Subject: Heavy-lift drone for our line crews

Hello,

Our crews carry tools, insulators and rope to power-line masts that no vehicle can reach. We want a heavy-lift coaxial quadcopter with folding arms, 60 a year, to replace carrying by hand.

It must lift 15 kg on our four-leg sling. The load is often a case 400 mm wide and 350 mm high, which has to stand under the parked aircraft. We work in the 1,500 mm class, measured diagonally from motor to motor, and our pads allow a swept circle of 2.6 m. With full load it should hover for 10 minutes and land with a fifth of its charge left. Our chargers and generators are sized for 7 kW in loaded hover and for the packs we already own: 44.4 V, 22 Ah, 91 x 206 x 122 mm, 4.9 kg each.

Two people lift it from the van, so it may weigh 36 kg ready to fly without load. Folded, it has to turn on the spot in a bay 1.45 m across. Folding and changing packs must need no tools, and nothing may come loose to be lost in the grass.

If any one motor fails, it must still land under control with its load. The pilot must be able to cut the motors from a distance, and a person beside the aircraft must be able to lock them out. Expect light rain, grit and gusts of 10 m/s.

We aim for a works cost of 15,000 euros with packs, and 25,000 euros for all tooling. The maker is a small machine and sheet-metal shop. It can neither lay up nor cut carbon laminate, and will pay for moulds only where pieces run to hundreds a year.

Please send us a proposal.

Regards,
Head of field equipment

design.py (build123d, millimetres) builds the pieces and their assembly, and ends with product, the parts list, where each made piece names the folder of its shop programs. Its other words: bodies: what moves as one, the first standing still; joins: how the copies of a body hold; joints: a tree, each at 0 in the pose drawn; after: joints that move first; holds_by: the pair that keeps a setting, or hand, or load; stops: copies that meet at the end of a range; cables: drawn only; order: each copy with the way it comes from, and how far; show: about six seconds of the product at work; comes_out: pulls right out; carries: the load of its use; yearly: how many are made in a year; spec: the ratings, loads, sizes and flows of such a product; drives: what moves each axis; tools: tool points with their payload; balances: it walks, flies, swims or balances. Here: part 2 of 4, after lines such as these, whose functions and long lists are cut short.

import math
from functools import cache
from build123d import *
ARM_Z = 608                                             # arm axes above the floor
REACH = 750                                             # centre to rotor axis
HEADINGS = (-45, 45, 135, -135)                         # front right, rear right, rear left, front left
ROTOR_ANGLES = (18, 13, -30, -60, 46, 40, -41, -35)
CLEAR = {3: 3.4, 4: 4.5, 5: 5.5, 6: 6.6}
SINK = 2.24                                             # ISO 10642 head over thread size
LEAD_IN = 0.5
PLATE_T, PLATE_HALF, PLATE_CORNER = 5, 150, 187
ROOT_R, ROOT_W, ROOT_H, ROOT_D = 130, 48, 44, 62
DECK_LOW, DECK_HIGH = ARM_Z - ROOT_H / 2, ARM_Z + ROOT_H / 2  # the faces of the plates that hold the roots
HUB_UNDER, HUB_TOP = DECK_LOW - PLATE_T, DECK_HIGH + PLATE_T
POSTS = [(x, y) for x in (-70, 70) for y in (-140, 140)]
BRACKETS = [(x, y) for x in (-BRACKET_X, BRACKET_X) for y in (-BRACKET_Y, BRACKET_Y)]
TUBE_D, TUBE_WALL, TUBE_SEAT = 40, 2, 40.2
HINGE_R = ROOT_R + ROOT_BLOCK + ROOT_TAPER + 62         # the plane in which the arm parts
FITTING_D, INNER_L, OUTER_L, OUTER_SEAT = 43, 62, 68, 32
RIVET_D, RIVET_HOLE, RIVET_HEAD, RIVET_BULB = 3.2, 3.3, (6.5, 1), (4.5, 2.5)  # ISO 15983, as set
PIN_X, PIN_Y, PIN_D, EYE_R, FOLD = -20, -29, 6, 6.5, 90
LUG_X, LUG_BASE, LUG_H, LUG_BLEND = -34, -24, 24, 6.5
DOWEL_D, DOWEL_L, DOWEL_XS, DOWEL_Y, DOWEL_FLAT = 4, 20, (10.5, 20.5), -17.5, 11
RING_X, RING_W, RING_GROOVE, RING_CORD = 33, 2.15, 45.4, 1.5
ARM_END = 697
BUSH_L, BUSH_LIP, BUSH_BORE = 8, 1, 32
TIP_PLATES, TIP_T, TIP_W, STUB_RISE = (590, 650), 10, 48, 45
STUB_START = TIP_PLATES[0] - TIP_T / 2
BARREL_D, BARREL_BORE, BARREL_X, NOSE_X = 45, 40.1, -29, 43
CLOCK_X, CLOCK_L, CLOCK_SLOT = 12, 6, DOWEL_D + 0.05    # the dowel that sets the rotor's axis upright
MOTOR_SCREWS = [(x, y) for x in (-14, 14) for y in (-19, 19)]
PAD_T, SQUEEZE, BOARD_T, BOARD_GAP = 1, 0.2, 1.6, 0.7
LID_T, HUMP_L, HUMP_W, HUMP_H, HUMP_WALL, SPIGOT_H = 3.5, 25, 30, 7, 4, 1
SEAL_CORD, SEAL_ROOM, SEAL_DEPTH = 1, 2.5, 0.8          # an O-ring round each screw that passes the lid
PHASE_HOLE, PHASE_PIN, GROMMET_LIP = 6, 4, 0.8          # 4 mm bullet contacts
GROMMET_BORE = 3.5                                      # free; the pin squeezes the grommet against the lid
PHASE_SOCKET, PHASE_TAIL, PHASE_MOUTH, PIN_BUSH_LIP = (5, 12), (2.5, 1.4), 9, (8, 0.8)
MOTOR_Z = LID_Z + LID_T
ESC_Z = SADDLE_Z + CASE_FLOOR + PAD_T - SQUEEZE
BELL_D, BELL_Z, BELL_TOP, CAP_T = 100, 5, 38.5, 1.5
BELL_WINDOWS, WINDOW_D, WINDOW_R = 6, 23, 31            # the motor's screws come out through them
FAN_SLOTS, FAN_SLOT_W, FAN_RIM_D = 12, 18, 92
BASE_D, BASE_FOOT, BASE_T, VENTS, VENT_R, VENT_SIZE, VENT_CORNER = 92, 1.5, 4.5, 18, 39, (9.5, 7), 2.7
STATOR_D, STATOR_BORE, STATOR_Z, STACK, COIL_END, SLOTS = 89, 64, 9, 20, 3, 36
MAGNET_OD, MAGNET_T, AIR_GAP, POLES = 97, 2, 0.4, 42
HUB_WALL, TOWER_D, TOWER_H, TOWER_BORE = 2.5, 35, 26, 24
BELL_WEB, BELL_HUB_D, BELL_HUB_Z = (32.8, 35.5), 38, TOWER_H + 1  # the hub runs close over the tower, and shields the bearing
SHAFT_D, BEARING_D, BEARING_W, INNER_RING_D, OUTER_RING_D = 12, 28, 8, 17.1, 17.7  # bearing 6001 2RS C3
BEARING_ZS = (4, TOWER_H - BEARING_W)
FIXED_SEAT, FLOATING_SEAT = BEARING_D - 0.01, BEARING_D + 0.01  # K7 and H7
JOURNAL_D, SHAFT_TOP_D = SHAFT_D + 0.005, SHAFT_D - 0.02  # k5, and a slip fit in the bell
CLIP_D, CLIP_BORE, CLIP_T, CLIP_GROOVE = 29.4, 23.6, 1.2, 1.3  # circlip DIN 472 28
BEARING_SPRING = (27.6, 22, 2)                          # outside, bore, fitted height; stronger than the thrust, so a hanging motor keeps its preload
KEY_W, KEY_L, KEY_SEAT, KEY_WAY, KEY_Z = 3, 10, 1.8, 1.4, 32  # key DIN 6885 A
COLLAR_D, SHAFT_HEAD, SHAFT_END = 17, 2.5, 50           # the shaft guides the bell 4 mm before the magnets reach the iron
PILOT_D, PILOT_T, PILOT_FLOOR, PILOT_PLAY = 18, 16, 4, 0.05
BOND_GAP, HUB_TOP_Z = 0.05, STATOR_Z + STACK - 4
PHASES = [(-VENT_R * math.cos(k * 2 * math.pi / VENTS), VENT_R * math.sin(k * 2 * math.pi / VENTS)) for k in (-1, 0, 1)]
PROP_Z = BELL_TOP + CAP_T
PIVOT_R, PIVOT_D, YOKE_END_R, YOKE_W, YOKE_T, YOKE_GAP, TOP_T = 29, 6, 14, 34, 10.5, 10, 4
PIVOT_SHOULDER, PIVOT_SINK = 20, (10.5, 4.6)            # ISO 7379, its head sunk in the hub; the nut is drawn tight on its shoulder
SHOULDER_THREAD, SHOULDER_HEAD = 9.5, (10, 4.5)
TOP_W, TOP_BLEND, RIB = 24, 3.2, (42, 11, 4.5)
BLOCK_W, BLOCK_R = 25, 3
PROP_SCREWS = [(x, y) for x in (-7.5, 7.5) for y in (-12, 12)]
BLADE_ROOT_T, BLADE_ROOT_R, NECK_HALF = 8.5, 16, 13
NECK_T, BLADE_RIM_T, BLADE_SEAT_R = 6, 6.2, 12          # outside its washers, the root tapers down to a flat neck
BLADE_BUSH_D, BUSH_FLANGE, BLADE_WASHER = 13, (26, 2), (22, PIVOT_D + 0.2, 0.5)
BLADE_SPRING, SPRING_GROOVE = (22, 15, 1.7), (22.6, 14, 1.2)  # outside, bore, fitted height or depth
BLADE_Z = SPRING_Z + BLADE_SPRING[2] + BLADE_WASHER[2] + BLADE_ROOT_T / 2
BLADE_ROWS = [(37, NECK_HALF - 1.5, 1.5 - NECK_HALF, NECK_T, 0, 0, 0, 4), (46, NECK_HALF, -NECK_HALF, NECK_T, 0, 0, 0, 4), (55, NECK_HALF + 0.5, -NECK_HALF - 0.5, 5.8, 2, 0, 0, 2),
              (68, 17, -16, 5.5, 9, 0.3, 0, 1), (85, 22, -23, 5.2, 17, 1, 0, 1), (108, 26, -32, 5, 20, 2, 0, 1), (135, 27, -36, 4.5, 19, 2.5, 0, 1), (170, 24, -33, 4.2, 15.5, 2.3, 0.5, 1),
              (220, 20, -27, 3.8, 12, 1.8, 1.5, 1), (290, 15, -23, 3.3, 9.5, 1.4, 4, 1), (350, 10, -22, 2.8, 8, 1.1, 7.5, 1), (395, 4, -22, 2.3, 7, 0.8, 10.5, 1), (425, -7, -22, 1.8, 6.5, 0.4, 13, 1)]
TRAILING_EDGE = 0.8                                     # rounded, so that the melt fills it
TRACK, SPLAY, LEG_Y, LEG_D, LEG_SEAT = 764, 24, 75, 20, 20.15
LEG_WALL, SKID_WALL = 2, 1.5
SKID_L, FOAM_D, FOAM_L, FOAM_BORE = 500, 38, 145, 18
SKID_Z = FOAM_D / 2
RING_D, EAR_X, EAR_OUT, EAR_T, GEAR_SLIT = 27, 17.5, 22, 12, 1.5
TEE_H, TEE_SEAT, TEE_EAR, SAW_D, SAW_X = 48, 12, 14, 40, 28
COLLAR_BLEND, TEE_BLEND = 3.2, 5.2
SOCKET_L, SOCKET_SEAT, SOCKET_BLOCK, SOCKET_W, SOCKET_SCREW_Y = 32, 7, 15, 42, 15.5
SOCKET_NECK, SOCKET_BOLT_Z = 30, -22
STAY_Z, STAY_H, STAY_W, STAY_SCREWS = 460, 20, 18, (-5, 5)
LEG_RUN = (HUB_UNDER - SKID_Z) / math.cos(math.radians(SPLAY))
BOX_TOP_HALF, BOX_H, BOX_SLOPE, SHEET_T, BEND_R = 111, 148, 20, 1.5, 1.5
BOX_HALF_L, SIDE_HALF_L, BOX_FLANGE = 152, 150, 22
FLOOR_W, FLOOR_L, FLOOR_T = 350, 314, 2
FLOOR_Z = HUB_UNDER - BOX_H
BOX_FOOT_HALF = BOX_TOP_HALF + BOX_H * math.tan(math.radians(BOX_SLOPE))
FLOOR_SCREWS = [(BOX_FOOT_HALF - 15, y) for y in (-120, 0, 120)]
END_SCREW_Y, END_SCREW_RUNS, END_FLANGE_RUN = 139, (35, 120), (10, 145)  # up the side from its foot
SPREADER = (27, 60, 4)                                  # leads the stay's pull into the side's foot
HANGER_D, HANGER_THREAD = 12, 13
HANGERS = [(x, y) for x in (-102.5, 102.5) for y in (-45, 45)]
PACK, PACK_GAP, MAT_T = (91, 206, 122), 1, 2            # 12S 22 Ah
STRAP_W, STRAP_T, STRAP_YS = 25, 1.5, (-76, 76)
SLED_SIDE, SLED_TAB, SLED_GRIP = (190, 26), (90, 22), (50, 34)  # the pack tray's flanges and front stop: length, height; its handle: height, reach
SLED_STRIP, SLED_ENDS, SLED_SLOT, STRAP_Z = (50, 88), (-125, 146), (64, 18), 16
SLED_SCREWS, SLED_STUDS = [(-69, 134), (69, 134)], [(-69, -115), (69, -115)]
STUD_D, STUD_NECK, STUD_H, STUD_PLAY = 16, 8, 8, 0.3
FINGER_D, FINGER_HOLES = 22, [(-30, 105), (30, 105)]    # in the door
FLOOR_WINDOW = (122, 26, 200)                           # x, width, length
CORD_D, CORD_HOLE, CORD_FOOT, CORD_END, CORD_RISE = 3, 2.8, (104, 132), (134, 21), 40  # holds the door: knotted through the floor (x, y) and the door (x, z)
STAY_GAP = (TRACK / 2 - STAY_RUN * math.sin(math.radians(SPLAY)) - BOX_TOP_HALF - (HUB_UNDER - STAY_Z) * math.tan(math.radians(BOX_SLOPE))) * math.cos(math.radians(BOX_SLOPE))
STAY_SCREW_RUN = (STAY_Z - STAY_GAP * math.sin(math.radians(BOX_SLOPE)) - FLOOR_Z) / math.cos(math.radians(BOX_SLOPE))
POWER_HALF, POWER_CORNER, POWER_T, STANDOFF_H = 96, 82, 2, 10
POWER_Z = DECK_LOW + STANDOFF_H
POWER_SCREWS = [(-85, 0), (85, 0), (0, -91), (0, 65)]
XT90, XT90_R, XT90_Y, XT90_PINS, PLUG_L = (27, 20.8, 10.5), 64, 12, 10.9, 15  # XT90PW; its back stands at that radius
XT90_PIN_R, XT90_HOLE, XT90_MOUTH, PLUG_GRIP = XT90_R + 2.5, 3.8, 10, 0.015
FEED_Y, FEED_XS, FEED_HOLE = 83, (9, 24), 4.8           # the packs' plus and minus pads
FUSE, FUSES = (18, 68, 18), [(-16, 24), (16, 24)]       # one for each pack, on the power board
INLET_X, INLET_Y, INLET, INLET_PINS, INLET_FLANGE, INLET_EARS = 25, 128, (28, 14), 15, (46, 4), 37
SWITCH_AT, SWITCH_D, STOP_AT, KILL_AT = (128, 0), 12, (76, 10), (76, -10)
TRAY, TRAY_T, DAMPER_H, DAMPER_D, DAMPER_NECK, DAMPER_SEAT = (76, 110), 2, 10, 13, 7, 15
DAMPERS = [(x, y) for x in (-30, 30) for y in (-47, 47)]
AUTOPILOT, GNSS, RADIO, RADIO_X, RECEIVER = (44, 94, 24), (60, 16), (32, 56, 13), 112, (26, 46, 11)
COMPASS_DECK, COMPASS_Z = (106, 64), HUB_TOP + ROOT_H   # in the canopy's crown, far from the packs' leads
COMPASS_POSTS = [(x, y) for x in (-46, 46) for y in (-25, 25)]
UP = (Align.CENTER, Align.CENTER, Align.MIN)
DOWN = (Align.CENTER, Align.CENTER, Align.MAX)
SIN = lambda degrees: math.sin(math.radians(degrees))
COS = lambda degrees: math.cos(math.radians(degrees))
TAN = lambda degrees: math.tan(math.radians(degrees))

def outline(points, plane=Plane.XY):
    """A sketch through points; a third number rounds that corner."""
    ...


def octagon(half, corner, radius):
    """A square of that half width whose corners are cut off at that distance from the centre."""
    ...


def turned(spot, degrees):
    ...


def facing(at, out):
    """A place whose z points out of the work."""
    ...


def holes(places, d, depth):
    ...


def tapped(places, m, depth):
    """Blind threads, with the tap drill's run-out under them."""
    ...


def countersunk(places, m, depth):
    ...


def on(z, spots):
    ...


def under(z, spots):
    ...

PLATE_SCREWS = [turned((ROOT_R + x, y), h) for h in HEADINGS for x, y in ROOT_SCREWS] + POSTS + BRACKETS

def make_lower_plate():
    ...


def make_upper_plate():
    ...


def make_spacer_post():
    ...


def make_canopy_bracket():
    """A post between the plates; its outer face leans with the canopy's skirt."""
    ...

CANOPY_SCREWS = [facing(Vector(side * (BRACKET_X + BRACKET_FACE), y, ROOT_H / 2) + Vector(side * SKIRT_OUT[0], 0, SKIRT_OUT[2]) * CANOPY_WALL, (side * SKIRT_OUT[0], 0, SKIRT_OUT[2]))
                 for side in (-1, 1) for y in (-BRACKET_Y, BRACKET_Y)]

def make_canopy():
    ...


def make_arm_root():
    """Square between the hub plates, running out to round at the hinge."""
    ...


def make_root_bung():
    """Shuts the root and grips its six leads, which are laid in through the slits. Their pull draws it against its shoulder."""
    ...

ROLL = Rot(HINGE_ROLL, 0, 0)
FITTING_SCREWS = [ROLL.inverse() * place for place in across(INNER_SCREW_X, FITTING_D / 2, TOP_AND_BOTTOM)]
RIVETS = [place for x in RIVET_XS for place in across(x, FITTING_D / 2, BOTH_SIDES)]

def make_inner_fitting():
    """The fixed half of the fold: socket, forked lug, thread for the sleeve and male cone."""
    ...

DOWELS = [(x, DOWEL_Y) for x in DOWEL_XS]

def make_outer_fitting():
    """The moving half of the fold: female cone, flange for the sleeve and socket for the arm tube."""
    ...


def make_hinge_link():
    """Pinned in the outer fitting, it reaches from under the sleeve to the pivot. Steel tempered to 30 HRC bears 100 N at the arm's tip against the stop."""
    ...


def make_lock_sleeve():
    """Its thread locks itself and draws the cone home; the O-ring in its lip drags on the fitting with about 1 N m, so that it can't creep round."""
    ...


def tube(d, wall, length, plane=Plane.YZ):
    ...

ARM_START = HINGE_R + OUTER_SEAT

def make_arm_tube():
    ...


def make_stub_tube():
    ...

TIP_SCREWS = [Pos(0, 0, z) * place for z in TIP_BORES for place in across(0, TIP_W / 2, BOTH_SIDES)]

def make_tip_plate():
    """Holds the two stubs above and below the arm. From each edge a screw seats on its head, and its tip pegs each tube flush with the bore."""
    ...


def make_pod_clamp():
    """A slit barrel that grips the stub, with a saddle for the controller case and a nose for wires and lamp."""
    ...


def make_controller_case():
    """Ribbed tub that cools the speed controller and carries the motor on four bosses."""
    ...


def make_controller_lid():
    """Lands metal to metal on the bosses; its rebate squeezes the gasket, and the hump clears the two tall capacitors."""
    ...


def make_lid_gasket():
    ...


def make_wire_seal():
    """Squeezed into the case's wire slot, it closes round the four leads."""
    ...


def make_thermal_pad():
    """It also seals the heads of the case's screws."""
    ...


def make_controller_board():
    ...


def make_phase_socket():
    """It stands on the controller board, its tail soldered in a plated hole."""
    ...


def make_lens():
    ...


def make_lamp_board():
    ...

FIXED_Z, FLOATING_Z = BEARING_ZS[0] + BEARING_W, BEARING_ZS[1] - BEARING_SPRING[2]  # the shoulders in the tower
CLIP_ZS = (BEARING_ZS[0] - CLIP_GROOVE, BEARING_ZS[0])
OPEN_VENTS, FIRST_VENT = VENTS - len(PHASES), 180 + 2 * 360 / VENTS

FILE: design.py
def make_motor_base():
    """Carries the stator on its hub. In its tower a circlip fixes the lower bearing, and the upper one floats on a wave spring. The flange is vented."""
    fixed, floating, bore, hub, top = FIXED_SEAT / 2, FLOATING_SEAT / 2, TOWER_BORE / 2, (STATOR_BORE - BOND_GAP) / 2, HUB_TOP_Z
    with BuildPart() as base:
        revolve(outline([(fixed + LEAD_IN, 0), (hub, 0), (hub, BASE_FOOT), (BASE_D / 2, BASE_FOOT), (BASE_D / 2, BASE_T), (hub + 1, BASE_T), (hub + 1, STATOR_Z), (hub, STATOR_Z),
                         (hub, top - LEAD_IN), (hub - LEAD_IN, top), (hub - HUB_WALL, top), (hub - HUB_WALL, BASE_T), (TOWER_D / 2, BASE_T), (TOWER_D / 2, TOWER_H),
                         (floating + LEAD_IN, TOWER_H), (floating, TOWER_H - LEAD_IN), (floating, FLOATING_Z), (bore, FLOATING_Z), (bore, FIXED_Z), (fixed, FIXED_Z), (fixed, LEAD_IN)], Plane.XZ), Axis.Z)
        holes(on(CLIP_ZS[1], [(0, 0)]), CLIP_D, CLIP_GROOVE)
        with BuildSketch():
            with PolarLocations(VENT_R, OPEN_VENTS, FIRST_VENT, 360 * OPEN_VENTS / VENTS):
                RectangleRounded(*VENT_SIZE, VENT_CORNER)
        extrude(amount=BASE_T, mode=Mode.SUBTRACT)
        holes(on(BASE_T, MOTOR_SCREWS), CLEAR[4], BASE_T)
        holes(on(BASE_T, PHASES), PHASE_HOLE, BASE_T)
    return base.part


def make_pin_bush():
    """Insulates a phase pin from the motor's base, on whose flange it lies at z = 0."""
    bore, neck, (lip, lip_t) = PHASE_PIN / 2 + 0.05, PHASE_HOLE / 2 - 0.05, PIN_BUSH_LIP
    with BuildPart() as bush:
        revolve(outline([(bore, BASE_FOOT - BASE_T), (neck, BASE_FOOT - BASE_T), (neck, 0), (lip / 2, 0), (lip / 2, lip_t), (bore, lip_t)], Plane.XZ), Axis.Z)
    return bush.part


def make_phase_pin():
    """Soldered to the end of a winding; its collar lies between stator and bush. z as in the motor."""
    r, collar, top = PHASE_PIN / 2, BASE_T + PIN_BUSH_LIP[1], STATOR_Z - COIL_END
    tip = ESC_Z + BOARD_T + PHASE_SOCKET[1] - PHASE_MOUTH + 1 - MOTOR_Z
    with BuildPart() as pin:
        revolve(outline([(0, tip), (r - 1, tip), (r, tip + 1.5), (r, collar), (r + 1, collar), (r + 1, top), (0, top)], Plane.XZ), Axis.Z)
    return pin.part


BELL_THREAD = BELL_TOP - BELL_HUB_Z


def make_motor_bell():
    """Holds the magnet ring. Under the cap, the slots in its rim make it a centrifugal fan."""
    r, seat, (web_low, web_high), shoulder = BELL_D / 2, (MAGNET_OD + BOND_GAP) / 2, BELL_WEB, STATOR_Z + STACK
    with BuildPart() as bell:
        revolve(outline([(seat + 0.3, BELL_Z), (r, BELL_Z), (r, BELL_TOP), (FAN_RIM_D / 2, BELL_TOP), (FAN_RIM_D / 2, web_high), (BELL_HUB_D / 2, web_high), (BELL_HUB_D / 2, BELL_TOP),
                         (SHAFT_D / 2, BELL_TOP), (SHAFT_D / 2, TOWER_H + LEAD_IN), (SHAFT_D / 2 + LEAD_IN, TOWER_H), (COLLAR_D / 2, TOWER_H), (COLLAR_D / 2, BELL_HUB_Z), (BELL_HUB_D / 2, BELL_HUB_Z),
                         (BELL_HUB_D / 2, web_low), (seat - 1, web_low), (seat - 1, shoulder), (seat, shoulder), (seat, BELL_Z + 0.3)], Plane.XZ), Axis.Z)
        with BuildSketch(Plane.XY.offset(web_high)):
            with PolarLocations(r - 2, FAN_SLOTS):
                Rectangle(12, FAN_SLOT_W)
        extrude(amount=BELL_TOP - web_high, mode=Mode.SUBTRACT)
        with BuildSketch(Plane.XY.offset(web_low)):
            with PolarLocations(WINDOW_R, BELL_WINDOWS):
                Circle(WINDOW_D / 2)
        extrude(amount=web_high - web_low, mode=Mode.SUBTRACT)
        holes(on(BELL_TOP, PROP_SCREWS), 4, BELL_THREAD)
        Box(SHAFT_D / 2 + KEY_WAY, KEY_W, BELL_TOP, align=(Align.MIN, Align.CENTER, Align.MIN), mode=Mode.SUBTRACT)
    return bell.part


def make_motor_cap():
    with BuildPart() as cap:
        Cylinder(BELL_D / 2, CAP_T, align=UP)
        holes(on(CAP_T, [(0, 0)]), PILOT_D + 0.4, CAP_T)
        holes(on(CAP_T, PROP_SCREWS), CLEAR[4], CAP_T)
    return cap.part


SHAFT_THREAD, JOURNAL_END = 13, TOWER_H - LEAD_IN
KEY_SEAT_FLOOR = facing((SHAFT_D / 2 - KEY_SEAT, 0, KEY_Z), (1, 0, 0))


def make_key():
    with BuildPart() as key:
        with BuildSketch(Plane.YZ.offset(KEY_SEAT_FLOOR.position.X)):
            with Locations((0, KEY_Z)):
                SlotOverall(KEY_L, KEY_W, rotation=90)
        extrude(amount=KEY_W)
    return key.part


def make_motor_shaft():
    """Its head bears on the lower bearing; the end screw draws bearings, spacer and bell against it. Through the key, a hand on the bell holds it for that screw."""
    r, top, head, key = JOURNAL_D / 2, SHAFT_TOP_D / 2, BEARING_ZS[0], make_key()
    with BuildPart() as shaft:
        revolve(outline([(0, head - SHAFT_HEAD), (COLLAR_D / 2, head - SHAFT_HEAD), (COLLAR_D / 2, head), (r, head), (r, JOURNAL_END), (top, TOWER_H), (top, SHAFT_END - LEAD_IN),
                         (top - LEAD_IN, SHAFT_END), (0, SHAFT_END)], Plane.XZ), Axis.Z)
        tapped(on(SHAFT_END, [(0, 0)]), 6, SHAFT_THREAD)
        add(key, mode=Mode.SUBTRACT)
    return shaft.part


SPACER_L, SPACER_BORE = BEARING_ZS[1] - BEARING_ZS[0] - BEARING_W, 12.1


def make_bearing_spacer():
    with BuildPart() as spacer:
        Cylinder(COLLAR_D / 2, SPACER_L, align=UP)
        holes(on(SPACER_L, [(0, 0)]), SPACER_BORE, SPACER_L)
    return spacer.part


def make_end_washer():
    """A cup over the shaft's end: it retains the bell, and is the pilot of the cap and the propeller hub."""
    r, bore, deep = (PILOT_D - PILOT_PLAY) / 2, SHAFT_D / 2, PILOT_T - PILOT_FLOOR
    with BuildPart() as washer:
        revolve(outline([(0, deep), (bore, deep), (bore, LEAD_IN), (bore + LEAD_IN, 0), (r, 0), (r, PILOT_T - LEAD_IN), (r - LEAD_IN, PILOT_T), (0, PILOT_T)], Plane.XZ), Axis.Z)
        countersunk(on(PILOT_T, [(0, 0)]), 6, PILOT_FLOOR)
    return washer.part


def make_stator():
    with BuildPart() as stator:
        with BuildSketch():
            Circle(STATOR_BORE / 2 + 2.5)
            with PolarLocations(STATOR_D / 2 - 1, SLOTS):
                Rectangle(3, 6)
            Circle(STATOR_D / 2, mode=Mode.INTERSECT)
            Circle(STATOR_BORE / 2, mode=Mode.SUBTRACT)
        extrude(amount=STACK)
        with BuildSketch(Plane.XY.offset(-COIL_END)):
            with PolarLocations((STATOR_BORE + STATOR_D) / 4 + 0.3, SLOTS):
                Rectangle(8.8, 5.4)
        extrude(amount=STACK + 2 * COIL_END)
    return stator.part


def make_magnet_ring():
    r = STATOR_D / 2 + AIR_GAP
    with BuildPart() as ring:
        with BuildSketch():
            Circle(MAGNET_OD / 2)
            Circle(r + MAGNET_T, mode=Mode.SUBTRACT)
            with PolarLocations(r, POLES):
                Rectangle(MAGNET_T + 0.3, 5.4, align=(Align.MIN, Align.CENTER))
        extrude(amount=STACK)
    return ring.part


def make_bearing_ring(bore, outside):
    with BuildPart() as ring:
        Cylinder(outside / 2, BEARING_W, align=UP)
        holes(on(BEARING_W, [(0, 0)]), bore, BEARING_W)
    return ring.part


# ================================================================ Propellers
PIVOTS = [(PIVOT_R, 0), (-PIVOT_R, 0)]
HUB_H = YOKE_T + YOKE_GAP


def yoke_sketch():
    """Round at the pivots, full width over the four screws."""
    lean = 10
    end = (PIVOT_R + YOKE_END_R * SIN(lean), YOKE_END_R * COS(lean))
    waist = end[0] - (YOKE_W / 2 - end[1]) / TAN(lean)
    with BuildSketch() as yoke:
        with BuildLine():
            for side in (1, -1):
                Polyline((-end[0], side * end[1]), (-waist, side * YOKE_W / 2), (waist, side * YOKE_W / 2), (end[0], side * end[1]))
                ThreePointArc((side * end[0], end[1]), (side * (PIVOT_R + YOKE_END_R), 0), (side * end[0], -end[1]))
        make_face()
    return yoke.sketch


def make_propeller_hub():
    """Each bolt has 5.9 mm of reamed bore, of which 3.4 lie beyond its undercut; a groove round it seats the blade's wave spring."""
    outside, bore, deep = SPRING_GROOVE
    with BuildPart() as hub:
        extrude(yoke_sketch(), YOKE_T, dir=(0, 0, 1))
        with BuildSketch(Plane.XY.offset(YOKE_T)):
            RectangleRounded(BLOCK_W, YOKE_W, BLOCK_R)
        extrude(amount=YOKE_GAP)
        with BuildSketch(Plane.XY.offset(YOKE_T)):
            with Locations(*PIVOTS):
                Circle(outside / 2)
                Circle(bore / 2, mode=Mode.SUBTRACT)
        extrude(amount=-deep, mode=Mode.SUBTRACT)
        holes(on(HUB_H, [(0, 0)]), PILOT_D, HUB_H)
        Cone(PILOT_D / 2 + LEAD_IN, PILOT_D / 2, LEAD_IN, align=UP, mode=Mode.SUBTRACT)
        holes(on(HUB_H, PROP_SCREWS), CLEAR[4], HUB_H)
        holes(on(YOKE_T, PIVOTS), PIVOT_D, YOKE_T)
        holes(under(0, PIVOTS), *PIVOT_SINK)
    return hub.part


def make_hub_plate():
    """A ribbed strap over both blades, with a lug on each side for the screws."""
    with BuildPart() as plate:
        with BuildSketch() as shape:
            SlotCenterToCenter(2 * PIVOT_R, TOP_W)
            RectangleRounded(BLOCK_W + 1, YOKE_W + 2, BLOCK_R - 0.5)
            fillet([v for v in shape.vertices() if abs(abs(v.Y) - TOP_W / 2) < 1e-6 and abs(v.X) < PIVOT_R - 1], TOP_BLEND)
        extrude(amount=TOP_T)
        with BuildSketch(Plane.XY.offset(TOP_T)):
            RectangleRounded(*RIB[:2], BLOCK_R)
        extrude(amount=RIB[2])
        holes(on(TOP_T, PIVOTS), PIVOT_D, TOP_T)
        countersunk(on(TOP_T, PROP_SCREWS), 4, TOP_T)
    return plate.part


def aerofoil(row, spin):
    """The blade's section at one radius: flat with round edges at the neck, cambered and thickest forward further out."""
    radius, lead, trail, thickness, twist, camber, droop, fullness = row
    skew, steps, edges = min(camber / 2, 0.5) if radius < 135 else 0.5, 10, []
    land = TRAILING_EDGE * skew
    for side in (1, -1):
        points, half = [], thickness / 2 - land
        for k in range(steps + 1):
            c, s = COS(180 * k / steps), SIN(180 * k / steps)
            y = (lead + trail) / 2 + (lead - trail) / 2 * c
            z = y * TAN(twist) + camber * (s * s - 0.6) - droop + side * (half * (1 - (1 - s) ** fullness) * (1 + skew * c) / (1 + 0.4 * skew * skew) + land * (0 < k < steps))
            points.append(Vector(radius - PIVOT_R, spin * y, z))
        rises = [side * (fullness * half * math.pi / steps * (1 + way * skew) + 2 * land) for way in (1, -1)]
        tangents = [Vector(0, -0.15 * spin, rises[0]), Vector(0, -0.15 * spin, -rises[1])]
        edges.append(Edge.make_spline(points, tangents, parameters=list(range(steps + 1)), scale=False))
    return Wire(edges)


@cache
def blade_body(spin):
    return Solid.make_loft([aerofoil(row, spin) for row in BLADE_ROWS])


def blade_root():
    r, h, rim = BLADE_ROOT_R, BLADE_ROOT_T / 2, BLADE_RIM_T / 2
    with BuildPart() as root:
        revolve(outline([(0, -h), (BLADE_SEAT_R, -h), (r - 0.2, -rim, 1), (r, -0.3), (r - 0.2, rim, 1), (BLADE_SEAT_R, h), (0, h)], Plane.XZ), Axis.Z)
    return root.part


def bush_body():
    with BuildPart() as body:
        Cylinder(BLADE_BUSH_D / 2, BLADE_ROOT_T)
        Cylinder(BUSH_FLANGE[0] / 2, BUSH_FLANGE[1])
    return body.part


def make_blade_bush():
    """Moulded into the blade's root. Its knurled flange spreads the load and keeps the root's walls even."""
    body = bush_body()
    with BuildPart() as bush:
        add(body)
        holes(on(BLADE_ROOT_T / 2, [(0, 0)]), PIVOT_D, BLADE_ROOT_T)
    return bush.part


def make_blade(spin):
    """Span along x from the pivot. At 4,000 rpm it pulls 2.2 kN: 16 MPa on the bush, 18 MPa in the root beside it."""
    root, bush = blade_root(), bush_body()
    with BuildPart() as blade:
        add(root)
        add(blade_body(spin))
        add(bush, mode=Mode.SUBTRACT)
    return blade.part


def make_blade_ccw():
    return make_blade(1)


def make_blade_cw():
    return make_blade(-1)


# ================================================================ Landing gear
LEG_L = LEG_RUN - SOCKET_SEAT - TEE_SEAT
SOCKET_BOLT = facing((0, -SOCKET_NECK / 2, SOCKET_BOLT_Z), (0, -1, 0))
LEG_HOLE, LEG_HOLE_D = Pos(0, 0, LEG_RUN - TEE_SEAT) * SOCKET_BOLT, 4.2
SKID_TUBE_L = SKID_L - 4


def make_leg():
    stock = tube(LEG_D, LEG_WALL, LEG_L, Plane.XY)
    with BuildPart() as leg:
        add(stock)
        holes([LEG_HOLE], LEG_HOLE_D, SOCKET_NECK)
    return leg.part


def make_skid():
    return tube(LEG_D, SKID_WALL, SKID_TUBE_L, Plane.XY)


def make_skid_sleeve():
    return tube(FOAM_D, (FOAM_D - FOAM_BORE) / 2, FOAM_L, Plane.XY)


def collar_sketch(z, foot=0.0):
    """A ring round the leg with an ear for the pinch screws, and a foot toward the box if asked."""
    with BuildSketch(Plane.XY.offset(z)) as collar:
        Circle(RING_D / 2)
        Rectangle(EAR_OUT, EAR_T, align=(Align.MIN, Align.CENTER))
        if foot:
            Rectangle(foot, STAY_W, align=(Align.MAX, Align.CENTER))
        fillet([v for v in collar.vertices() if abs(math.hypot(v.X, v.Y) - RING_D / 2) < 1e-6 and abs(v.Y) > 1], COLLAR_BLEND)
    return collar.sketch


def seat(places, depth):
    """A bore for a leg or skid, with its lead-in."""
    holes(places, LEG_SEAT, depth)
    with Locations(*places):
        Cone(LEG_SEAT / 2, LEG_SEAT / 2 + LEAD_IN, LEAD_IN, align=DOWN, mode=Mode.SUBTRACT)


def pinch(z):
    return facing((EAR_X, -EAR_T / 2, z), (0, -1, 0))


def pinch_holes(places, m):
    holes(places, m, EAR_T)
    holes(places, CLEAR[m], EAR_T / 2)


SOCKET_TOP = (SIN(SPLAY), 0, COS(SPLAY))
SOCKET_THREAD = 11.5


def make_leg_socket():
    """Its top lies flat under the hub plate, and sets the splay; a cross bolt keeps the leg in."""
    r = RING_D / 2
    with BuildPart() as socket:
        extrude(outline([(-r, -SOCKET_BLOCK), (r, -SOCKET_BLOCK), (r, -r * TAN(SPLAY)), (-r, r * TAN(SPLAY))], Plane.XZ), SOCKET_W / 2, both=True)
        with BuildSketch(Plane.XY.offset(-SOCKET_L)):
            RectangleRounded(RING_D, SOCKET_NECK, 10)
        extrude(amount=SOCKET_L - SOCKET_BLOCK)
        seat(under(-SOCKET_L, [(0, 0)]), SOCKET_L - SOCKET_SEAT)
        holes([SOCKET_BOLT], 4, SOCKET_NECK)
        holes([SOCKET_BOLT], CLEAR[4], SOCKET_NECK / 2)
        tapped([facing((0, y, 0), SOCKET_TOP) for y in (-SOCKET_SCREW_Y, SOCKET_SCREW_Y)], 5, SOCKET_THREAD)
    return socket.part


STAY_IN = (-COS(SPLAY - BOX_SLOPE), 0, SIN(SPLAY - BOX_SLOPE))
STAY_FOOT = facing(Vector(STAY_IN) * STAY_GAP, STAY_IN)
STAY_THREAD = 12


def make_leg_stay():
    """Clamps the leg and ties it to the side of the box."""
    with BuildPart() as stay:
        extrude(collar_sketch(-STAY_H / 2, STAY_GAP + 2), STAY_H)
        with Locations(STAY_FOOT):
            Box(60, 60, 10, align=UP, mode=Mode.SUBTRACT)
        seat(on(STAY_H / 2, [(0, 0)]), STAY_H)
        Box(30, GEAR_SLIT, STAY_H, align=(Align.MIN, Align.CENTER, Align.CENTER), mode=Mode.SUBTRACT)
        pinch_holes([pinch(z) for z in STAY_SCREWS], 3)
        tapped([STAY_FOOT], 5, STAY_THREAD)
    return stay.part


TEE_PINCHES = [pinch(TEE_H - TEE_EAR / 2), Pos(-EAR_X, 0, EAR_T / 2)]
TEE_STEM, TEE_MOUTH = 16, facing((0, -RING_D / 2 - 0.5, 0), (0, -1, 0))


def tee_sketch():
    """The tee seen along the skid."""
    with BuildSketch() as side:
        Circle(RING_D / 2)
        Rectangle(RING_D, TEE_H, align=(Align.CENTER, Align.MIN))
        Rectangle(EAR_OUT, EAR_T, align=(Align.MAX, Align.CENTER))
        with Locations((0, TEE_H)):
            Rectangle(EAR_OUT, TEE_EAR, align=(Align.MIN, Align.MAX))
        fillet([side.vertices().sort_by_distance(at)[0] for at in ((-RING_D / 2, -EAR_T / 2, 0), (RING_D / 2, TEE_H - TEE_EAR, 0))], TEE_BLEND)
    return side.sketch


def make_skid_tee():
    """The skid runs through it along y; each tube has its own pinch screw."""
    r, collar = RING_D / 2, collar_sketch(0)
    with BuildPart() as tee:
        extrude(Plane.XZ * tee_sketch(), r + 0.5, both=True)
        with BuildSketch(Plane.XY.offset(TEE_STEM)):
            Rectangle(3 * EAR_OUT, 2 * RING_D)
            add(collar, mode=Mode.SUBTRACT)
        extrude(amount=TEE_H, mode=Mode.SUBTRACT)
        seat(on(TEE_H, [(0, 0)]), TEE_H - TEE_SEAT)
        seat([TEE_MOUTH], RING_D + 1)
        with BuildSketch(Plane.XZ):    # the slitting saw runs out above the skid
            with Locations((SAW_X, TEE_H + 10)):
                SlotCenterToCenter(2 * (TEE_EAR + 10), SAW_D, rotation=90)
        extrude(amount=GEAR_SLIT / 2, both=True, mode=Mode.SUBTRACT)
        Box(30, RING_D + 2, GEAR_SLIT, align=(Align.MAX, Align.CENTER, Align.CENTER), mode=Mode.SUBTRACT)
        pinch_holes(TEE_PINCHES, 4)
    return tee.part


# ================================================================ Battery box: z from the top of its floor
SIDE_OUT = Vector(COS(BOX_SLOPE), 0, SIN(BOX_SLOPE))
CLINCH_HOLE = 5.4                                       # for a self-clinching M4 nut


def on_side(run, y, depth=0.0):
    """A place on the right-hand side panel: so far up from its foot, so deep under its outer face."""
    return facing(Vector(BOX_FOOT_HALF - run * SIN(BOX_SLOPE), y, run * COS(BOX_SLOPE)) - SIDE_OUT * depth, SIDE_OUT)


def side_x(z, depth):
    return BOX_FOOT_HALF - z * TAN(BOX_SLOPE) - depth / COS(BOX_SLOPE)


SIDE_PLACE = Plane(origin=(BOX_FOOT_HALF, 0, 0), x_dir=(-SIN(BOX_SLOPE), 0, COS(BOX_SLOPE)), z_dir=-SIDE_OUT).location

def make_box_side():
    """It lies on its outer face, with x up the side from its foot."""
    t, top_end, foot_end, box = SHEET_T, BOX_TOP_HALF - BOX_FLANGE, BOX_FOOT_HALF - BOX_FLANGE, SIDE_PLACE.inverse()
    with BuildPart() as side:
        extrude(outline([(foot_end, 0), (BOX_FOOT_HALF, 0, BEND_R + t), (BOX_TOP_HALF, BOX_H, BEND_R + t), (top_end, BOX_H), (top_end, BOX_H - t),
                         (side_x(BOX_H - t, t), BOX_H - t, BEND_R), (side_x(t, t), t, BEND_R), (foot_end, t)], Plane(box * Plane.XZ.location)), SIDE_HALF_L, both=True)
        holes([box * place for place in on(BOX_H, HANGERS[2:])], CLEAR[6], t)
        holes([box * place for place in on(t, FLOOR_SCREWS)], CLINCH_HOLE, t)
        with BuildSketch():    # open at the edge, so that the door slides off with its screws
            with Locations(*[(run, y) for run in END_SCREW_RUNS for y in (-SIDE_HALF_L, SIDE_HALF_L)]):
                SlotCenterToCenter(2 * (SIDE_HALF_L - END_SCREW_Y), CLEAR[4], rotation=90)
        extrude(amount=t, mode=Mode.SUBTRACT)
        holes(on(t, [(STAY_SCREW_RUN, y) for y in (-LEG_Y, LEG_Y)]), CLEAR[5], t)
    return side.part


def make_stay_spreader():
    with BuildPart() as spreader:
        with BuildSketch():
            RectangleRounded(*SPREADER[:2], 3)
        extrude(amount=SPREADER[2])
        holes(on(SPREADER[2], [(0, 0)]), CLEAR[5], SPREADER[2])
    return spreader.part


END_GAP = 0.3


def make_box_end():
    """An end panel, drawn at the rear; its two flanges lie inside the sides."""
    t, (low, high), bend = SHEET_T, END_FLANGE_RUN, BEND_R + SHEET_T
    face, inner = BOX_HALF_L, SHEET_T + bend
    across_side = Plane(origin=on_side(low, 0).position, x_dir=SIDE_OUT, z_dir=(-SIN(BOX_SLOPE), 0, COS(BOX_SLOPE)))
    with BuildPart() as end:
        extrude(outline([(0, END_GAP), (side_x(END_GAP, inner), END_GAP), (side_x(BOX_H - END_GAP, inner), BOX_H - END_GAP), (0, BOX_H - END_GAP)], Plane.XZ.offset(-face)), t, dir=(0, -1, 0))
        extrude(outline([(-inner - 1, face), (-t, face, bend), (-t, face - BOX_FLANGE), (-2 * t, face - BOX_FLANGE), (-2 * t, face - t, BEND_R), (-inner - 1, face - t)], across_side),
                high - low, dir=across_side.z_dir)
        holes([on_side(run, END_SCREW_Y, t) for run in END_SCREW_RUNS], CLINCH_HOLE, t)
        mirror(about=Plane.YZ)
    return end.part


def make_box_door():
    """The rear panel, with two finger holes."""
    panel = make_box_end()
    with BuildPart() as door:
        add(panel)
        holes([facing((x, BOX_HALF_L, z), (0, 1, 0)) for x, z in FINGER_HOLES], FINGER_D, SHEET_T)
        holes([facing((CORD_END[0], BOX_HALF_L, CORD_END[1]), (0, 1, 0))], CORD_HOLE, SHEET_T)
    return door.part


PACK_HALF = PACK[0] + PACK_GAP / 2
ALL_FLOOR_SCREWS = [(side * x, side * y) for side in (1, -1) for x, y in FLOOR_SCREWS]


def make_box_floor():
    """It stands out all round as the rim of the box."""
    with BuildPart() as floor:
        with BuildSketch():
            RectangleRounded(FLOOR_W, FLOOR_L, 4)
            with Locations((-FLOOR_WINDOW[0], 0), (FLOOR_WINDOW[0], 0)):
                SlotOverall(FLOOR_WINDOW[2], FLOOR_WINDOW[1] - 6, rotation=90, mode=Mode.SUBTRACT)
            with Locations(*[(x, FLOOR_L / 2) for x, _ in SLED_SCREWS]):    # open at the rear, so that the pack tray slides out with its screws
                SlotCenterToCenter(FLOOR_L - 2 * SLED_SCREWS[0][1], CLEAR[4], rotation=90, mode=Mode.SUBTRACT)
        extrude(amount=-FLOOR_T)
        holes(on(0, ALL_FLOOR_SCREWS + SLED_STUDS), CLEAR[4], FLOOR_T)
        holes(on(0, [CORD_FOOT]), CORD_HOLE, FLOOR_T)
        holes(on(0, HANGERS), CLEAR[6], FLOOR_T)
    return floor.part


HANGER_L = BOX_H - SHEET_T


def make_load_hanger():
    """Leads the load from an eye bolt under the floor straight to the hub."""
    r = HANGER_D / 2
    with BuildPart() as hanger:
        revolve(outline([(0, 0), (r - LEAD_IN, 0), (r, LEAD_IN), (r, HANGER_L - LEAD_IN), (r - LEAD_IN, HANGER_L), (0, HANGER_L)], Plane.XZ), Axis.Z)
        tapped(on(HANGER_L, [(0, 0)]) + under(0, [(0, 0)]), 6, HANGER_THREAD)
    return hanger.part


SLED_HALF, SLED_STOP = PACK_HALF + STRAP_T, (PACK[1] + PACK_GAP) / 2  # inside the tray's flanges
STRAP_SLOT = (STRAP_W + 5, 4)


def sled_sketch():
    """The flat bottom of the pack tray: forks at the front, screw holes at the rear."""
    (inner, outer), (front, rear), tab, side = SLED_STRIP, SLED_ENDS, SLED_TAB[0] / 2, SLED_SIDE[0] / 2
    edge, end, relief = SLED_HALF - BEND_R, SLED_STOP - BEND_R, SLED_STOP - 2 * BEND_R - SHEET_T
    half = [(tab, -end), (tab, -relief, 1), (inner, -relief, 1), (inner, front, 4), (outer, front, 4), (outer, -side), (edge, -side),
            (edge, side), (outer, side), (outer, rear, 4), (inner, rear, 4), (inner, relief, 1), (tab, relief, 1), (tab, end)]
    bottom, fork = outline(half + [(-x, *rest) for x, *rest in half[::-1]]), STUD_NECK + 2 * STUD_PLAY
    mouths = [outline([(x - fork, front), (x + fork, front), (x, front + fork)]) for x, _ in SLED_STUDS]
    with BuildSketch() as sketch:
        add(bottom)
        for (x, y), mouth in zip(SLED_STUDS, mouths):
            add(mouth, mode=Mode.SUBTRACT)
            with Locations((x, front)):
                SlotCenterToCenter(2 * (y - front), fork, rotation=90, mode=Mode.SUBTRACT)
        with Locations(*SLED_SCREWS):
            Circle(CLINCH_HOLE / 2, mode=Mode.SUBTRACT)
    return sketch.sketch


def make_pack_tray():
    """The packs are strapped to it on the bench. It slides in under two studs and is screwed down at the rear from under the floor; its rear stop is bent over as a handle."""
    t, bend, (grip_h, grip_l) = SHEET_T, BEND_R + SHEET_T, SLED_GRIP
    flange = lambda at, height: [(at - BEND_R - 1, 0), (at + t, 0, bend), (at + t, height), (at, height), (at, t, BEND_R), (at - BEND_R - 1, t)]
    handle = flange(SLED_STOP, grip_h)
    handle[2:4] = [(SLED_STOP + t, grip_h - t, BEND_R), (SLED_STOP + grip_l, grip_h - t), (SLED_STOP + grip_l, grip_h), (SLED_STOP, grip_h, bend)]
    mirrored = lambda points: [(-x, *rest) for x, *rest in points]
    with BuildPart() as tray:
        extrude(sled_sketch(), t, dir=(0, 0, 1))
        for points in (flange(SLED_HALF, SLED_SIDE[1]), mirrored(flange(SLED_HALF, SLED_SIDE[1]))):
            extrude(outline(points, Plane.XZ), SLED_SIDE[0] / 2, both=True)
        for points in (handle, mirrored(flange(SLED_STOP, SLED_TAB[1]))):
            extrude(outline(points, Plane.YZ), SLED_TAB[0] / 2, both=True)
        with BuildSketch(Plane.YZ):
            with Locations(*[(y, STRAP_Z - STRAP_SLOT[1] / 2) for y in STRAP_YS]):
                SlotOverall(*STRAP_SLOT)
        extrude(amount=SLED_HALF + t, both=True, mode=Mode.SUBTRACT)
        with BuildSketch(Plane.XY.offset(grip_h)):
            with Locations((0, SLED_STOP + (grip_l + bend) / 2)):
                SlotOverall(*SLED_SLOT)
        extrude(amount=-t, mode=Mode.SUBTRACT)
    return tray.part


def make_tray_stud():
    """A fork of the pack tray slides under its head."""
    neck, head, gap = STUD_NECK / 2, STUD_D / 2, SHEET_T + STUD_PLAY
    with BuildPart() as stud:
        revolve(outline([(0, 0), (neck, 0), (neck, gap), (head - 1, gap), (head, gap + 1), (head, STUD_H), (0, STUD_H)], Plane.XZ), Axis.Z)
        holes(on(STUD_H, [(0, 0)]), 4, STUD_H)
    return stud.part


def make_pack_mat():
    with BuildPart() as mat:
        with BuildSketch():
            RectangleRounded(2 * PACK_HALF - 6, PACK[1] - 6, 8)
        extrude(amount=MAT_T)
    return mat.part


PACK_Z = SHEET_T + MAT_T


def make_strap():
    """Over both packs; each end passes through its slot in the tray and closes on itself."""
    t, top, outside = STRAP_T, PACK_Z + PACK[2], SLED_HALF + SHEET_T
    half = [(PACK_HALF, top), (PACK_HALF, STRAP_Z - t), (outside + t, STRAP_Z - t), (outside + t, top / 2), (outside, top / 2), (outside, STRAP_Z), (SLED_HALF, STRAP_Z), (SLED_HALF, top + t, t)]
    with BuildPart() as strap:
        extrude(outline(half + [(-x, *rest) for x, *rest in half[::-1]], Plane.XZ), STRAP_W / 2, both=True)
    return strap.part


# ================================================================ Electrics
def make_power_board():
    with BuildPart() as board:
        extrude(octagon(POWER_HALF, POWER_CORNER, 3), POWER_T)
        holes(on(POWER_T, POWER_SCREWS), 3.2, POWER_T)
        holes(on(POWER_T, [(side * x, FEED_Y) for side in (1, -1) for x in FEED_XS]), FEED_HOLE, POWER_T)
        holes(on(POWER_T, [turned((XT90_PIN_R, side * XT90_Y + pin * XT90_PINS / 2), h) for h in HEADINGS for side in (1, -1) for pin in (1, -1)]), XT90_HOLE, POWER_T)
    return board.part


def make_autopilot_tray():
    with BuildPart() as tray:
        with BuildSketch():
            RectangleRounded(*TRAY, 8)
        extrude(amount=TRAY_T)
        holes(on(TRAY_T, DAMPERS), DAMPER_NECK, TRAY_T)
    return tray.part


def make_compass_deck():
    with BuildPart() as deck:
        with BuildSketch():
            RectangleRounded(*COMPASS_DECK, 7)
        extrude(amount=TRAY_T)
        holes(on(TRAY_T, COMPASS_POSTS), CLEAR[4], TRAY_T)
    return deck.part


def make_damper():
    """A rubber ball whose two necks button into the plate and the tray."""
    neck, lip, top = DAMPER_NECK / 2, DAMPER_NECK / 2 + 1.2, DAMPER_H + TRAY_T
    with BuildPart() as damper:
        revolve(outline([(2, -TRAY_T - 1.5), (lip - 1, -TRAY_T - 1.5), (lip, -TRAY_T), (neck, -TRAY_T), (neck, 0), (lip, 0), (DAMPER_D / 2, DAMPER_H / 2, 8), (lip, DAMPER_H), (neck, DAMPER_H),
                         (neck, top), (lip, top), (lip - 1, top + 1.5), (2, top + 1.5)], Plane.XZ), Axis.Z)
    return damper.part


def make_case(size, radius):
    """A bought unit in a plain case."""
    with BuildPart() as case:
        Box(*size, align=UP)
        fillet(case.edges().filter_by(Axis.Z), radius)
        chamfer(case.edges().group_by(Axis.Z)[-1], radius / 3)
    return case.part


def make_gnss():
    with BuildPart() as puck:
        Cylinder(GNSS[0] / 2, GNSS[1], align=UP)
        fillet(puck.edges().group_by(Axis.Z)[-1], 6)
    return puck.part


def xt90_sketch(x, inset):
    """The keyed section of an XT90 plug."""
    w, h = XT90[1] / 2 - inset, XT90[2] - inset
    return outline([(-w, inset), (w - 2, inset), (w, inset + 2), (w, h - 2), (w - 2, h), (-w, h)], Plane.YZ.offset(x))


def make_motor_socket():
    with BuildPart() as socket:
        extrude(xt90_sketch(0, 0), XT90[0], dir=(1, 0, 0))
        extrude(xt90_sketch(XT90[0], 1), XT90_MOUTH, dir=(-1, 0, 0), mode=Mode.SUBTRACT)
    return socket.part


def make_motor_plug():
    with BuildPart() as plug:
        extrude(xt90_sketch(XT90[0], 0), PLUG_L, dir=(1, 0, 0))
        extrude(xt90_sketch(XT90[0], 1 - PLUG_GRIP), XT90_MOUTH, dir=(-1, 0, 0))
    return plug.part


INLET_H, INLET_LIP, INLET_MOUTH, PACK_PLUG_L = 12, 2, 10, 18


def make_pack_socket():
    """Its flange lies on top of the lower plate, and takes the pull of unplugging."""
    with BuildPart() as socket:
        with BuildSketch(Plane.XY.offset(-INLET_LIP)):
            RectangleRounded(*INLET, 3.2)
        extrude(amount=INLET_LIP + INLET_H)
        with BuildSketch(Plane.XY.offset(PLATE_T)):
            RectangleRounded(INLET_FLANGE[0], INLET[1] + 4, 3.2)
        extrude(amount=INLET_FLANGE[1])
        with BuildSketch(Plane.XY.offset(-INLET_LIP)):
            RectangleRounded(INLET[0] - 3, INLET[1] - 3, 2)
        extrude(amount=INLET_MOUTH, mode=Mode.SUBTRACT)
        holes(under(PLATE_T, [(-INLET_EARS / 2, 0), (INLET_EARS / 2, 0)]), 3, INLET_FLANGE[1])
    return socket.part


def make_pack_plug():
    with BuildPart() as plug:
        with BuildSketch(Plane.XY.offset(-INLET_LIP)):
            RectangleRounded(*INLET, 3.2)
        extrude(amount=-PACK_PLUG_L)
        with BuildSketch(Plane.XY.offset(-INLET_LIP)):
            RectangleRounded(INLET[0] - 3 + 2 * PLUG_GRIP, INLET[1] - 3 + 2 * PLUG_GRIP, 2)
        extrude(amount=INLET_MOUTH)
    return plug.part


SWITCH_L = 20


def make_stop_button():
    """Panel face at z = 0, the body below it."""
    with BuildPart() as button:
        Cylinder(SWITCH_D / 2, SWITCH_L, align=DOWN)
        Cylinder(SWITCH_D / 2 + 1.5, 2, align=UP)
        Cylinder(SWITCH_D / 2 - 1.5, 5, align=UP)
    return button.part


# ================================================================ Standard parts
KEYS = {2.5: (2, 1.5), 3: (2.5, 2), 4: (3, 2.5), 5: (4, 3), 6: (5, 4)}  # across flats: cap screws, low heads


def screw(head, m, length, key, top, deep):
    tip = 0.12 * m
    with BuildPart() as part:
        revolve(outline([(0, -length), (m / 2 - tip, -length), (m / 2, tip - length), *head, (0, top)], Plane.XZ), Axis.Z)
        if key:
            with BuildSketch(Plane.XY.offset(top)):
                RegularPolygon(key / 2, 6, major_radius=False)
            extrude(amount=-deep, mode=Mode.SUBTRACT)
    return part.part


def make_cap_screw(m, length):
    r = {3: 5.5, 4: 7, 5: 8.5}[m] / 2
    return screw([(m / 2, 0), (r, 0), (r, 0.9 * m), (r - 0.08 * m, m)], m, length, KEYS[m][0], m, 0.55 * m)


def make_button_screw(m, length):
    r, k = {2.5: 4.7, 3: 5.7, 4: 7.6, 5: 9.5, 6: 10.5}[m] / 2, 0.55 * m
    return screw([(m / 2, 0), (r, 0), (r, 0.15 * k), (0.85 * r, 0.5 * k), (0.45 * r, k)], m, length, KEYS[m][1], k, 0.6 * k)


def make_flat_screw(m, length):
    return screw([(m / 2, (1 - SINK) * m / 2), (SINK * m / 2, 0)], m, length, KEYS[m][1], 0, 0.44 * m)


def make_shoulder_screw(shoulder):
    """6 mm shoulder, M5 thread, as ISO 7379."""
    r, head, k = PIVOT_D / 2 - 0.015, SHOULDER_HEAD[0] / 2, SHOULDER_HEAD[1]
    return screw([(2.5, -shoulder), (r, -shoulder), (r, 0), (head, 0), (head, k - LEAD_IN), (head - LEAD_IN, k)], 5, shoulder + SHOULDER_THREAD, 3, k, 2.5)


def make_thumb_screw():
    return screw([(2, 0), (8, 0), (8, 3.5)], 4, 8, 0, 3.5, 0)


def make_nut(flats, m, height, collar=0.0):
    with BuildPart() as nut:
        with BuildSketch():
            RegularPolygon(flats / 2, 6, major_radius=False)
        extrude(amount=height)
        if collar:
            Cylinder(0.46 * flats, collar, align=UP)
        holes(on(height + collar, [(0, 0)]), m, height + collar)
    return nut.part


def make_clinch_nut():
    with BuildPart() as nut:
        revolve(outline([(2, -0.9), (CLINCH_HOLE / 2, -0.9), (CLINCH_HOLE / 2, 0), (3.95, 0), (3.95, 2), (2, 2)], Plane.XZ), Axis.Z)
    return nut.part


def make_dowel(d, length):
    with BuildPart() as dowel:
        Cylinder(d / 2, length, align=UP)
        chamfer(dowel.edges().filter_by(GeomType.CIRCLE), 0.4)
    return dowel.part


RIVET_GRIP = FITTING_D / 2 - math.sqrt((TUBE_D / 2 - TUBE_WALL) ** 2 - (RIVET_BULB[0] / 2) ** 2)


def make_blind_rivet():
    (head, k), (bulb, tail), grip, r, bore = RIVET_HEAD, RIVET_BULB, RIVET_GRIP, RIVET_D / 2, 0.95
    with BuildPart() as rivet:
        revolve(outline([(bore, k), (head / 4, k), (head / 2, 0.3), (head / 2, 0), (r, 0), (r, -grip), (bulb / 2, -grip), (bulb / 2, -grip - tail / 2), (r, -grip - tail), (bore, -grip - tail)], Plane.XZ), Axis.Z)
    return rivet.part


def make_circlip():
    with BuildPart() as clip:
        Cylinder(CLIP_D / 2, CLIP_T, align=DOWN)
        holes([Pos(0, 0, 0)], CLIP_BORE, CLIP_T)
        Box(CLIP_D, 6, CLIP_T, align=(Align.MIN, Align.CENTER, Align.MAX), mode=Mode.SUBTRACT)
    return clip.part


def make_o_ring(bore, cord):
    with BuildPart() as ring:
        Torus((bore + cord) / 2, cord / 2)
    return ring.part


def make_grommet():
    """It sits in the controller's lid, whose underside is z = 0."""
    bore, neck, lip = GROMMET_BORE / 2, PHASE_HOLE / 2, PHASE_HOLE / 2 + 0.7
    with BuildPart() as grommet:
        revolve(outline([(bore, -GROMMET_LIP), (neck, -GROMMET_LIP), (lip, 0), (neck, 0), (neck, LID_T), (lip, LID_T), (lip, LID_T + GROMMET_LIP), (bore, LID_T + GROMMET_LIP)], Plane.XZ), Axis.Z)
    return grommet.part


def make_tube_bush():
    """Keeps the wires off the end of the arm tube."""
    grip = TUBE_D / 2 - TUBE_WALL - 0.1
    with BuildPart() as bush:
        revolve(outline([(-BUSH_L, BUSH_BORE / 2), (-BUSH_L, grip - LEAD_IN), (1 - BUSH_L, grip), (0, grip), (0, TUBE_D / 2), (BUSH_LIP, TUBE_D / 2), (BUSH_LIP, BUSH_BORE / 2, 1.5)]), Axis.X)
    return bush.part


WASHER_5, WASHER_6, CANOPY_WASHER = (10, 5.3, 1), (12, 6.4, 1.6), (8, 4.2, 1)


def make_washer(outside, bore, thickness):
    return tube(outside, (outside - bore) / 2, thickness, Plane.XY)


def make_eye_bolt():
    """M6, as DIN 580."""
    with BuildPart() as eye:
        Cylinder(3, 13, align=DOWN)
        Cylinder(8.5, 5, align=UP)
        with Locations((0, 0, 17)):
            Torus(11, 3, rotation=(90, 0, 0))
    return eye.part


# ================================================================ Places
ARMS = [Pos(0, 0, ARM_Z) * Rot(0, 0, h) for h in HEADINGS]
HINGES = [arm * Pos(HINGE_R, 0, 0) * ROLL for arm in ARMS]
TIPS = [arm * Pos(r, 0, 0) for arm in ARMS for r in TIP_PLATES]
STUBS = [arm * Rot(flip, 0, 0) * Pos(0, 0, STUB_RISE) for arm in ARMS for flip in (0, 180)]  # upper, lower
PODS = [stub * Pos(REACH, 0, 0) for stub in STUBS]
MOTORS = [pod * Pos(0, 0, MOTOR_Z) for pod in PODS]
ROTORS = [motor * Rot(0, 0, (-1) ** k * (ROTOR_ANGLES[k] - HEADINGS[k // 2])) for k, motor in enumerate(MOTORS)]
BLADES = [rotor * Rot(0, 0, turn) * Pos(PIVOT_R, 0, BLADE_Z) * Rot(180 * (k % 2), 0, 0) for k, rotor in enumerate(ROTORS) for turn in (0, 180)]
LENSES = [pod * Plane(origin=(NOSE_X, 0, 0), x_dir=(0, 0, -1), z_dir=(1, 0, 0)).location for pod in PODS]
AMBER = (1, 7)                                          # the lower pods at the front
SIDES = [Rot(0, 0, 0), Rot(0, 0, 180)]
LEGS = [side * Pos(TRACK / 2, y, SKID_Z) * Rot(0, -SPLAY, 0) for side in SIDES for y in (-LEG_Y, LEG_Y)]
SKIDS = [side * Pos(TRACK / 2, 0, SKID_Z) for side in SIDES]
BOX = [Pos(0, 0, FLOOR_Z) * side for side in SIDES]
END_SCREWS = [Pos(0, 0, FLOOR_Z) * end * side * on_side(run, way * END_SCREW_Y) for end in SIDES for side, way in zip(SIDES, (1, -1)) for run in END_SCREW_RUNS]  # rear, front
OUTLETS = [Pos(0, 0, POWER_Z + POWER_T) * Rot(0, 0, h) * Pos(XT90_R, y, 0) for h in HEADINGS for y in (XT90_Y, -XT90_Y)]
SPREADERS = [box * Pos(on_side(STAY_SCREW_RUN, y, SHEET_T).position) * Rot(0, -90 - BOX_SLOPE, 0) for box in BOX for y in (-LEG_Y, LEG_Y)]
YOKE_TOP, SHOULDER_TOP = PROP_Z + HUB_H + TOP_T, PROP_Z + PIVOT_SINK[1] + PIVOT_SHOULDER
BUTTON = facing((*SWITCH_AT, HUB_UNDER), (0, 0, -1))
FLIP = Rot(180, 0, 0)

if __name__ == "__main__":
    root, post, bracket, inner, outer, link, sleeve = make_arm_root(), make_spacer_post(), make_canopy_bracket(), make_inner_fitting(), make_outer_fitting(), make_hinge_link(), make_lock_sleeve()
    arm_tube, stub_tube, tip_plate, pod_clamp, case, lid = make_arm_tube(), make_stub_tube(), make_tip_plate(), make_pod_clamp(), make_controller_case(), make_controller_lid()
    gasket, pad, controller, lens, lamp = make_lid_gasket(), make_thermal_pad(), make_controller_board(), make_lens(), make_lamp_board()
    base, bell, cap, shaft, spacer, end_washer = make_motor_base(), make_motor_bell(), make_motor_cap(), make_motor_shaft(), make_bearing_spacer(), make_end_washer()
    stator, magnets, inner_ring, outer_ring = make_stator(), make_magnet_ring(), make_bearing_ring(SHAFT_D, INNER_RING_D), make_bearing_ring(OUTER_RING_D, BEARING_D)
    hub, hub_plate, blade_ccw, blade_cw = make_propeller_hub(), make_hub_plate(), make_blade_ccw(), make_blade_cw()
    blade_washer, blade_bolt = make_washer(*BLADE_WASHER), make_shoulder_screw(PIVOT_SHOULDER)
    blade_bush, blade_spring, bearing_spring, circlip, key = make_blade_bush(), make_washer(*BLADE_SPRING), make_washer(*BEARING_SPRING), make_circlip(), make_key()
    phase_socket, phase_pin, pin_bush, pod_dowel, stud = make_phase_socket(), make_phase_pin(), make_pin_bush(), make_dowel(DOWEL_D, CLOCK_L), make_tray_stud()
    bung, pivot_pin, rivet = make_root_bung(), make_dowel(PIN_D, LUG_H), make_blind_rivet()
    leg, skid, foam, socket, stay, tee = make_leg(), make_skid(), make_skid_sleeve(), make_leg_socket(), make_leg_stay(), make_skid_tee()
    box_side, hanger, eye, pack, strap, fuse = make_box_side(), make_load_hanger(), make_eye_bolt(), make_case(PACK, 6), make_strap(), make_case(FUSE, 1.5)
    outlet, plug, inlet, pack_plug, damper, standoff = make_motor_socket(), make_motor_plug(), make_pack_socket(), make_pack_plug(), make_damper(), make_nut(5.5, 3, STANDOFF_H)
    nut_5, dowel, o_ring, clinch, thumb = make_nut(8, 5, 4.7, 6.2), make_dowel(DOWEL_D, DOWEL_L), make_o_ring(FITTING_D, RING_CORD), make_clinch_nut(), make_thumb_screw()
    cap_3x10, cap_3x12, cap_4x12, cap_4x16, cap_4x30 = make_cap_screw(3, 10), make_cap_screw(3, 12), make_cap_screw(4, 12), make_cap_screw(4, 16), make_cap_screw(4, 30)
    flat_4x10, flat_4x12, flat_4x35, flat_6x16 = make_flat_screw(4, 10), make_flat_screw(4, 12), make_flat_screw(4, 35), make_flat_screw(6, 16)
    lens_screw, button_3x4, button_3x5, button_3x6, button_3x10 = make_button_screw(2.5, 5), make_button_screw(3, 4), make_button_screw(3, 5), make_button_screw(3, 6), make_button_screw(3, 10)
    grommet, bush, washer_5, washer_6, soft_washer = make_grommet(), make_tube_bush(), make_washer(*WASHER_5), make_washer(*WASHER_6), make_washer(*CANOPY_WASHER)
    wire_seal, seal_3, seal_4, spreader = make_wire_seal(), make_o_ring(3, SEAL_CORD), make_o_ring(4, SEAL_CORD), make_stay_spreader()
    button_4x8, button_4x10, button_4x12, button_5x16, button_6x16 = (make_button_screw(*size) for size in ((4, 8), (4, 10), (4, 12), (5, 16), (6, 16)))
    assembly = Compound(children=[
        Pos(0, 0, HUB_UNDER) * make_lower_plate(),  # Lower plate-1
        Pos(0, 0, DECK_HIGH) * make_upper_plate(),  # Upper plate-1
        *[at * post for at in on(ARM_Z, POSTS) + on(HUB_TOP + ROOT_H / 2, COMPASS_POSTS)],  # Spacer post
        *[Pos(x, y, ARM_Z) * SIDES[x < 0] * bracket for x, y in BRACKETS],  # Canopy bracket
        *[at * flat_4x12 for at in under(HUB_UNDER, PLATE_SCREWS) + on(HUB_TOP, PLATE_SCREWS)],  # Plate screw
        Pos(0, 0, DECK_LOW) * make_canopy(),  # Canopy-1
        *[Pos(0, 0, DECK_LOW) * at * soft_washer for at in CANOPY_SCREWS],  # Canopy washer
        *[Pos(0, 0, DECK_LOW) * at * Pos(0, 0, CANOPY_WASHER[2] - SQUEEZE) * button_4x10 for at in CANOPY_SCREWS],  # Canopy screw
        *[arm * Pos(ROOT_R, 0, 0) * root for arm in ARMS],  # Arm root
        *[arm * Plane.YZ.offset(ROOT_R).location * bung for arm in ARMS],  # Root bung
        *[hinge * inner for hinge in HINGES],  # Inner fitting
        *[hinge * outer for hinge in HINGES],  # Outer fitting
        *[hinge * at * button_3x4 for hinge in HINGES for at in FITTING_SCREWS],  # Fitting screw
        *[hinge * link for hinge in HINGES],  # Hinge link
        *[hinge * at * dowel for hinge in HINGES for at in on(-DOWEL_L / 2, DOWELS)],  # Link dowel
        *[hinge * Pos(PIN_X, PIN_Y, -LUG_H / 2) * pivot_pin for hinge in HINGES],  # Pivot pin
        *[hinge * sleeve for hinge in HINGES],  # Lock sleeve
        *[hinge * facing((RING_X, 0, 0), (1, 0, 0)) * o_ring for hinge in HINGES],  # Sleeve O-ring
        *[hinge * at * rivet for hinge in HINGES for at in RIVETS],  # Tube rivet
        *[arm * Pos(ARM_START, 0, 0) * arm_tube for arm in ARMS],  # Arm tube
        *[arm * Pos(ARM_END, 0, 0) * bush for arm in ARMS],  # Tube bush
        *[tip * tip_plate for tip in TIPS],  # Tip plate
        *[tip * at * button_3x6 for tip in TIPS for at in TIP_SCREWS],  # Locating screw
        *[stub * Pos(STUB_START, 0, 0) * stub_tube for stub in STUBS],  # Stub tube
        *[pod * pod_clamp for pod in PODS],  # Pod clamp
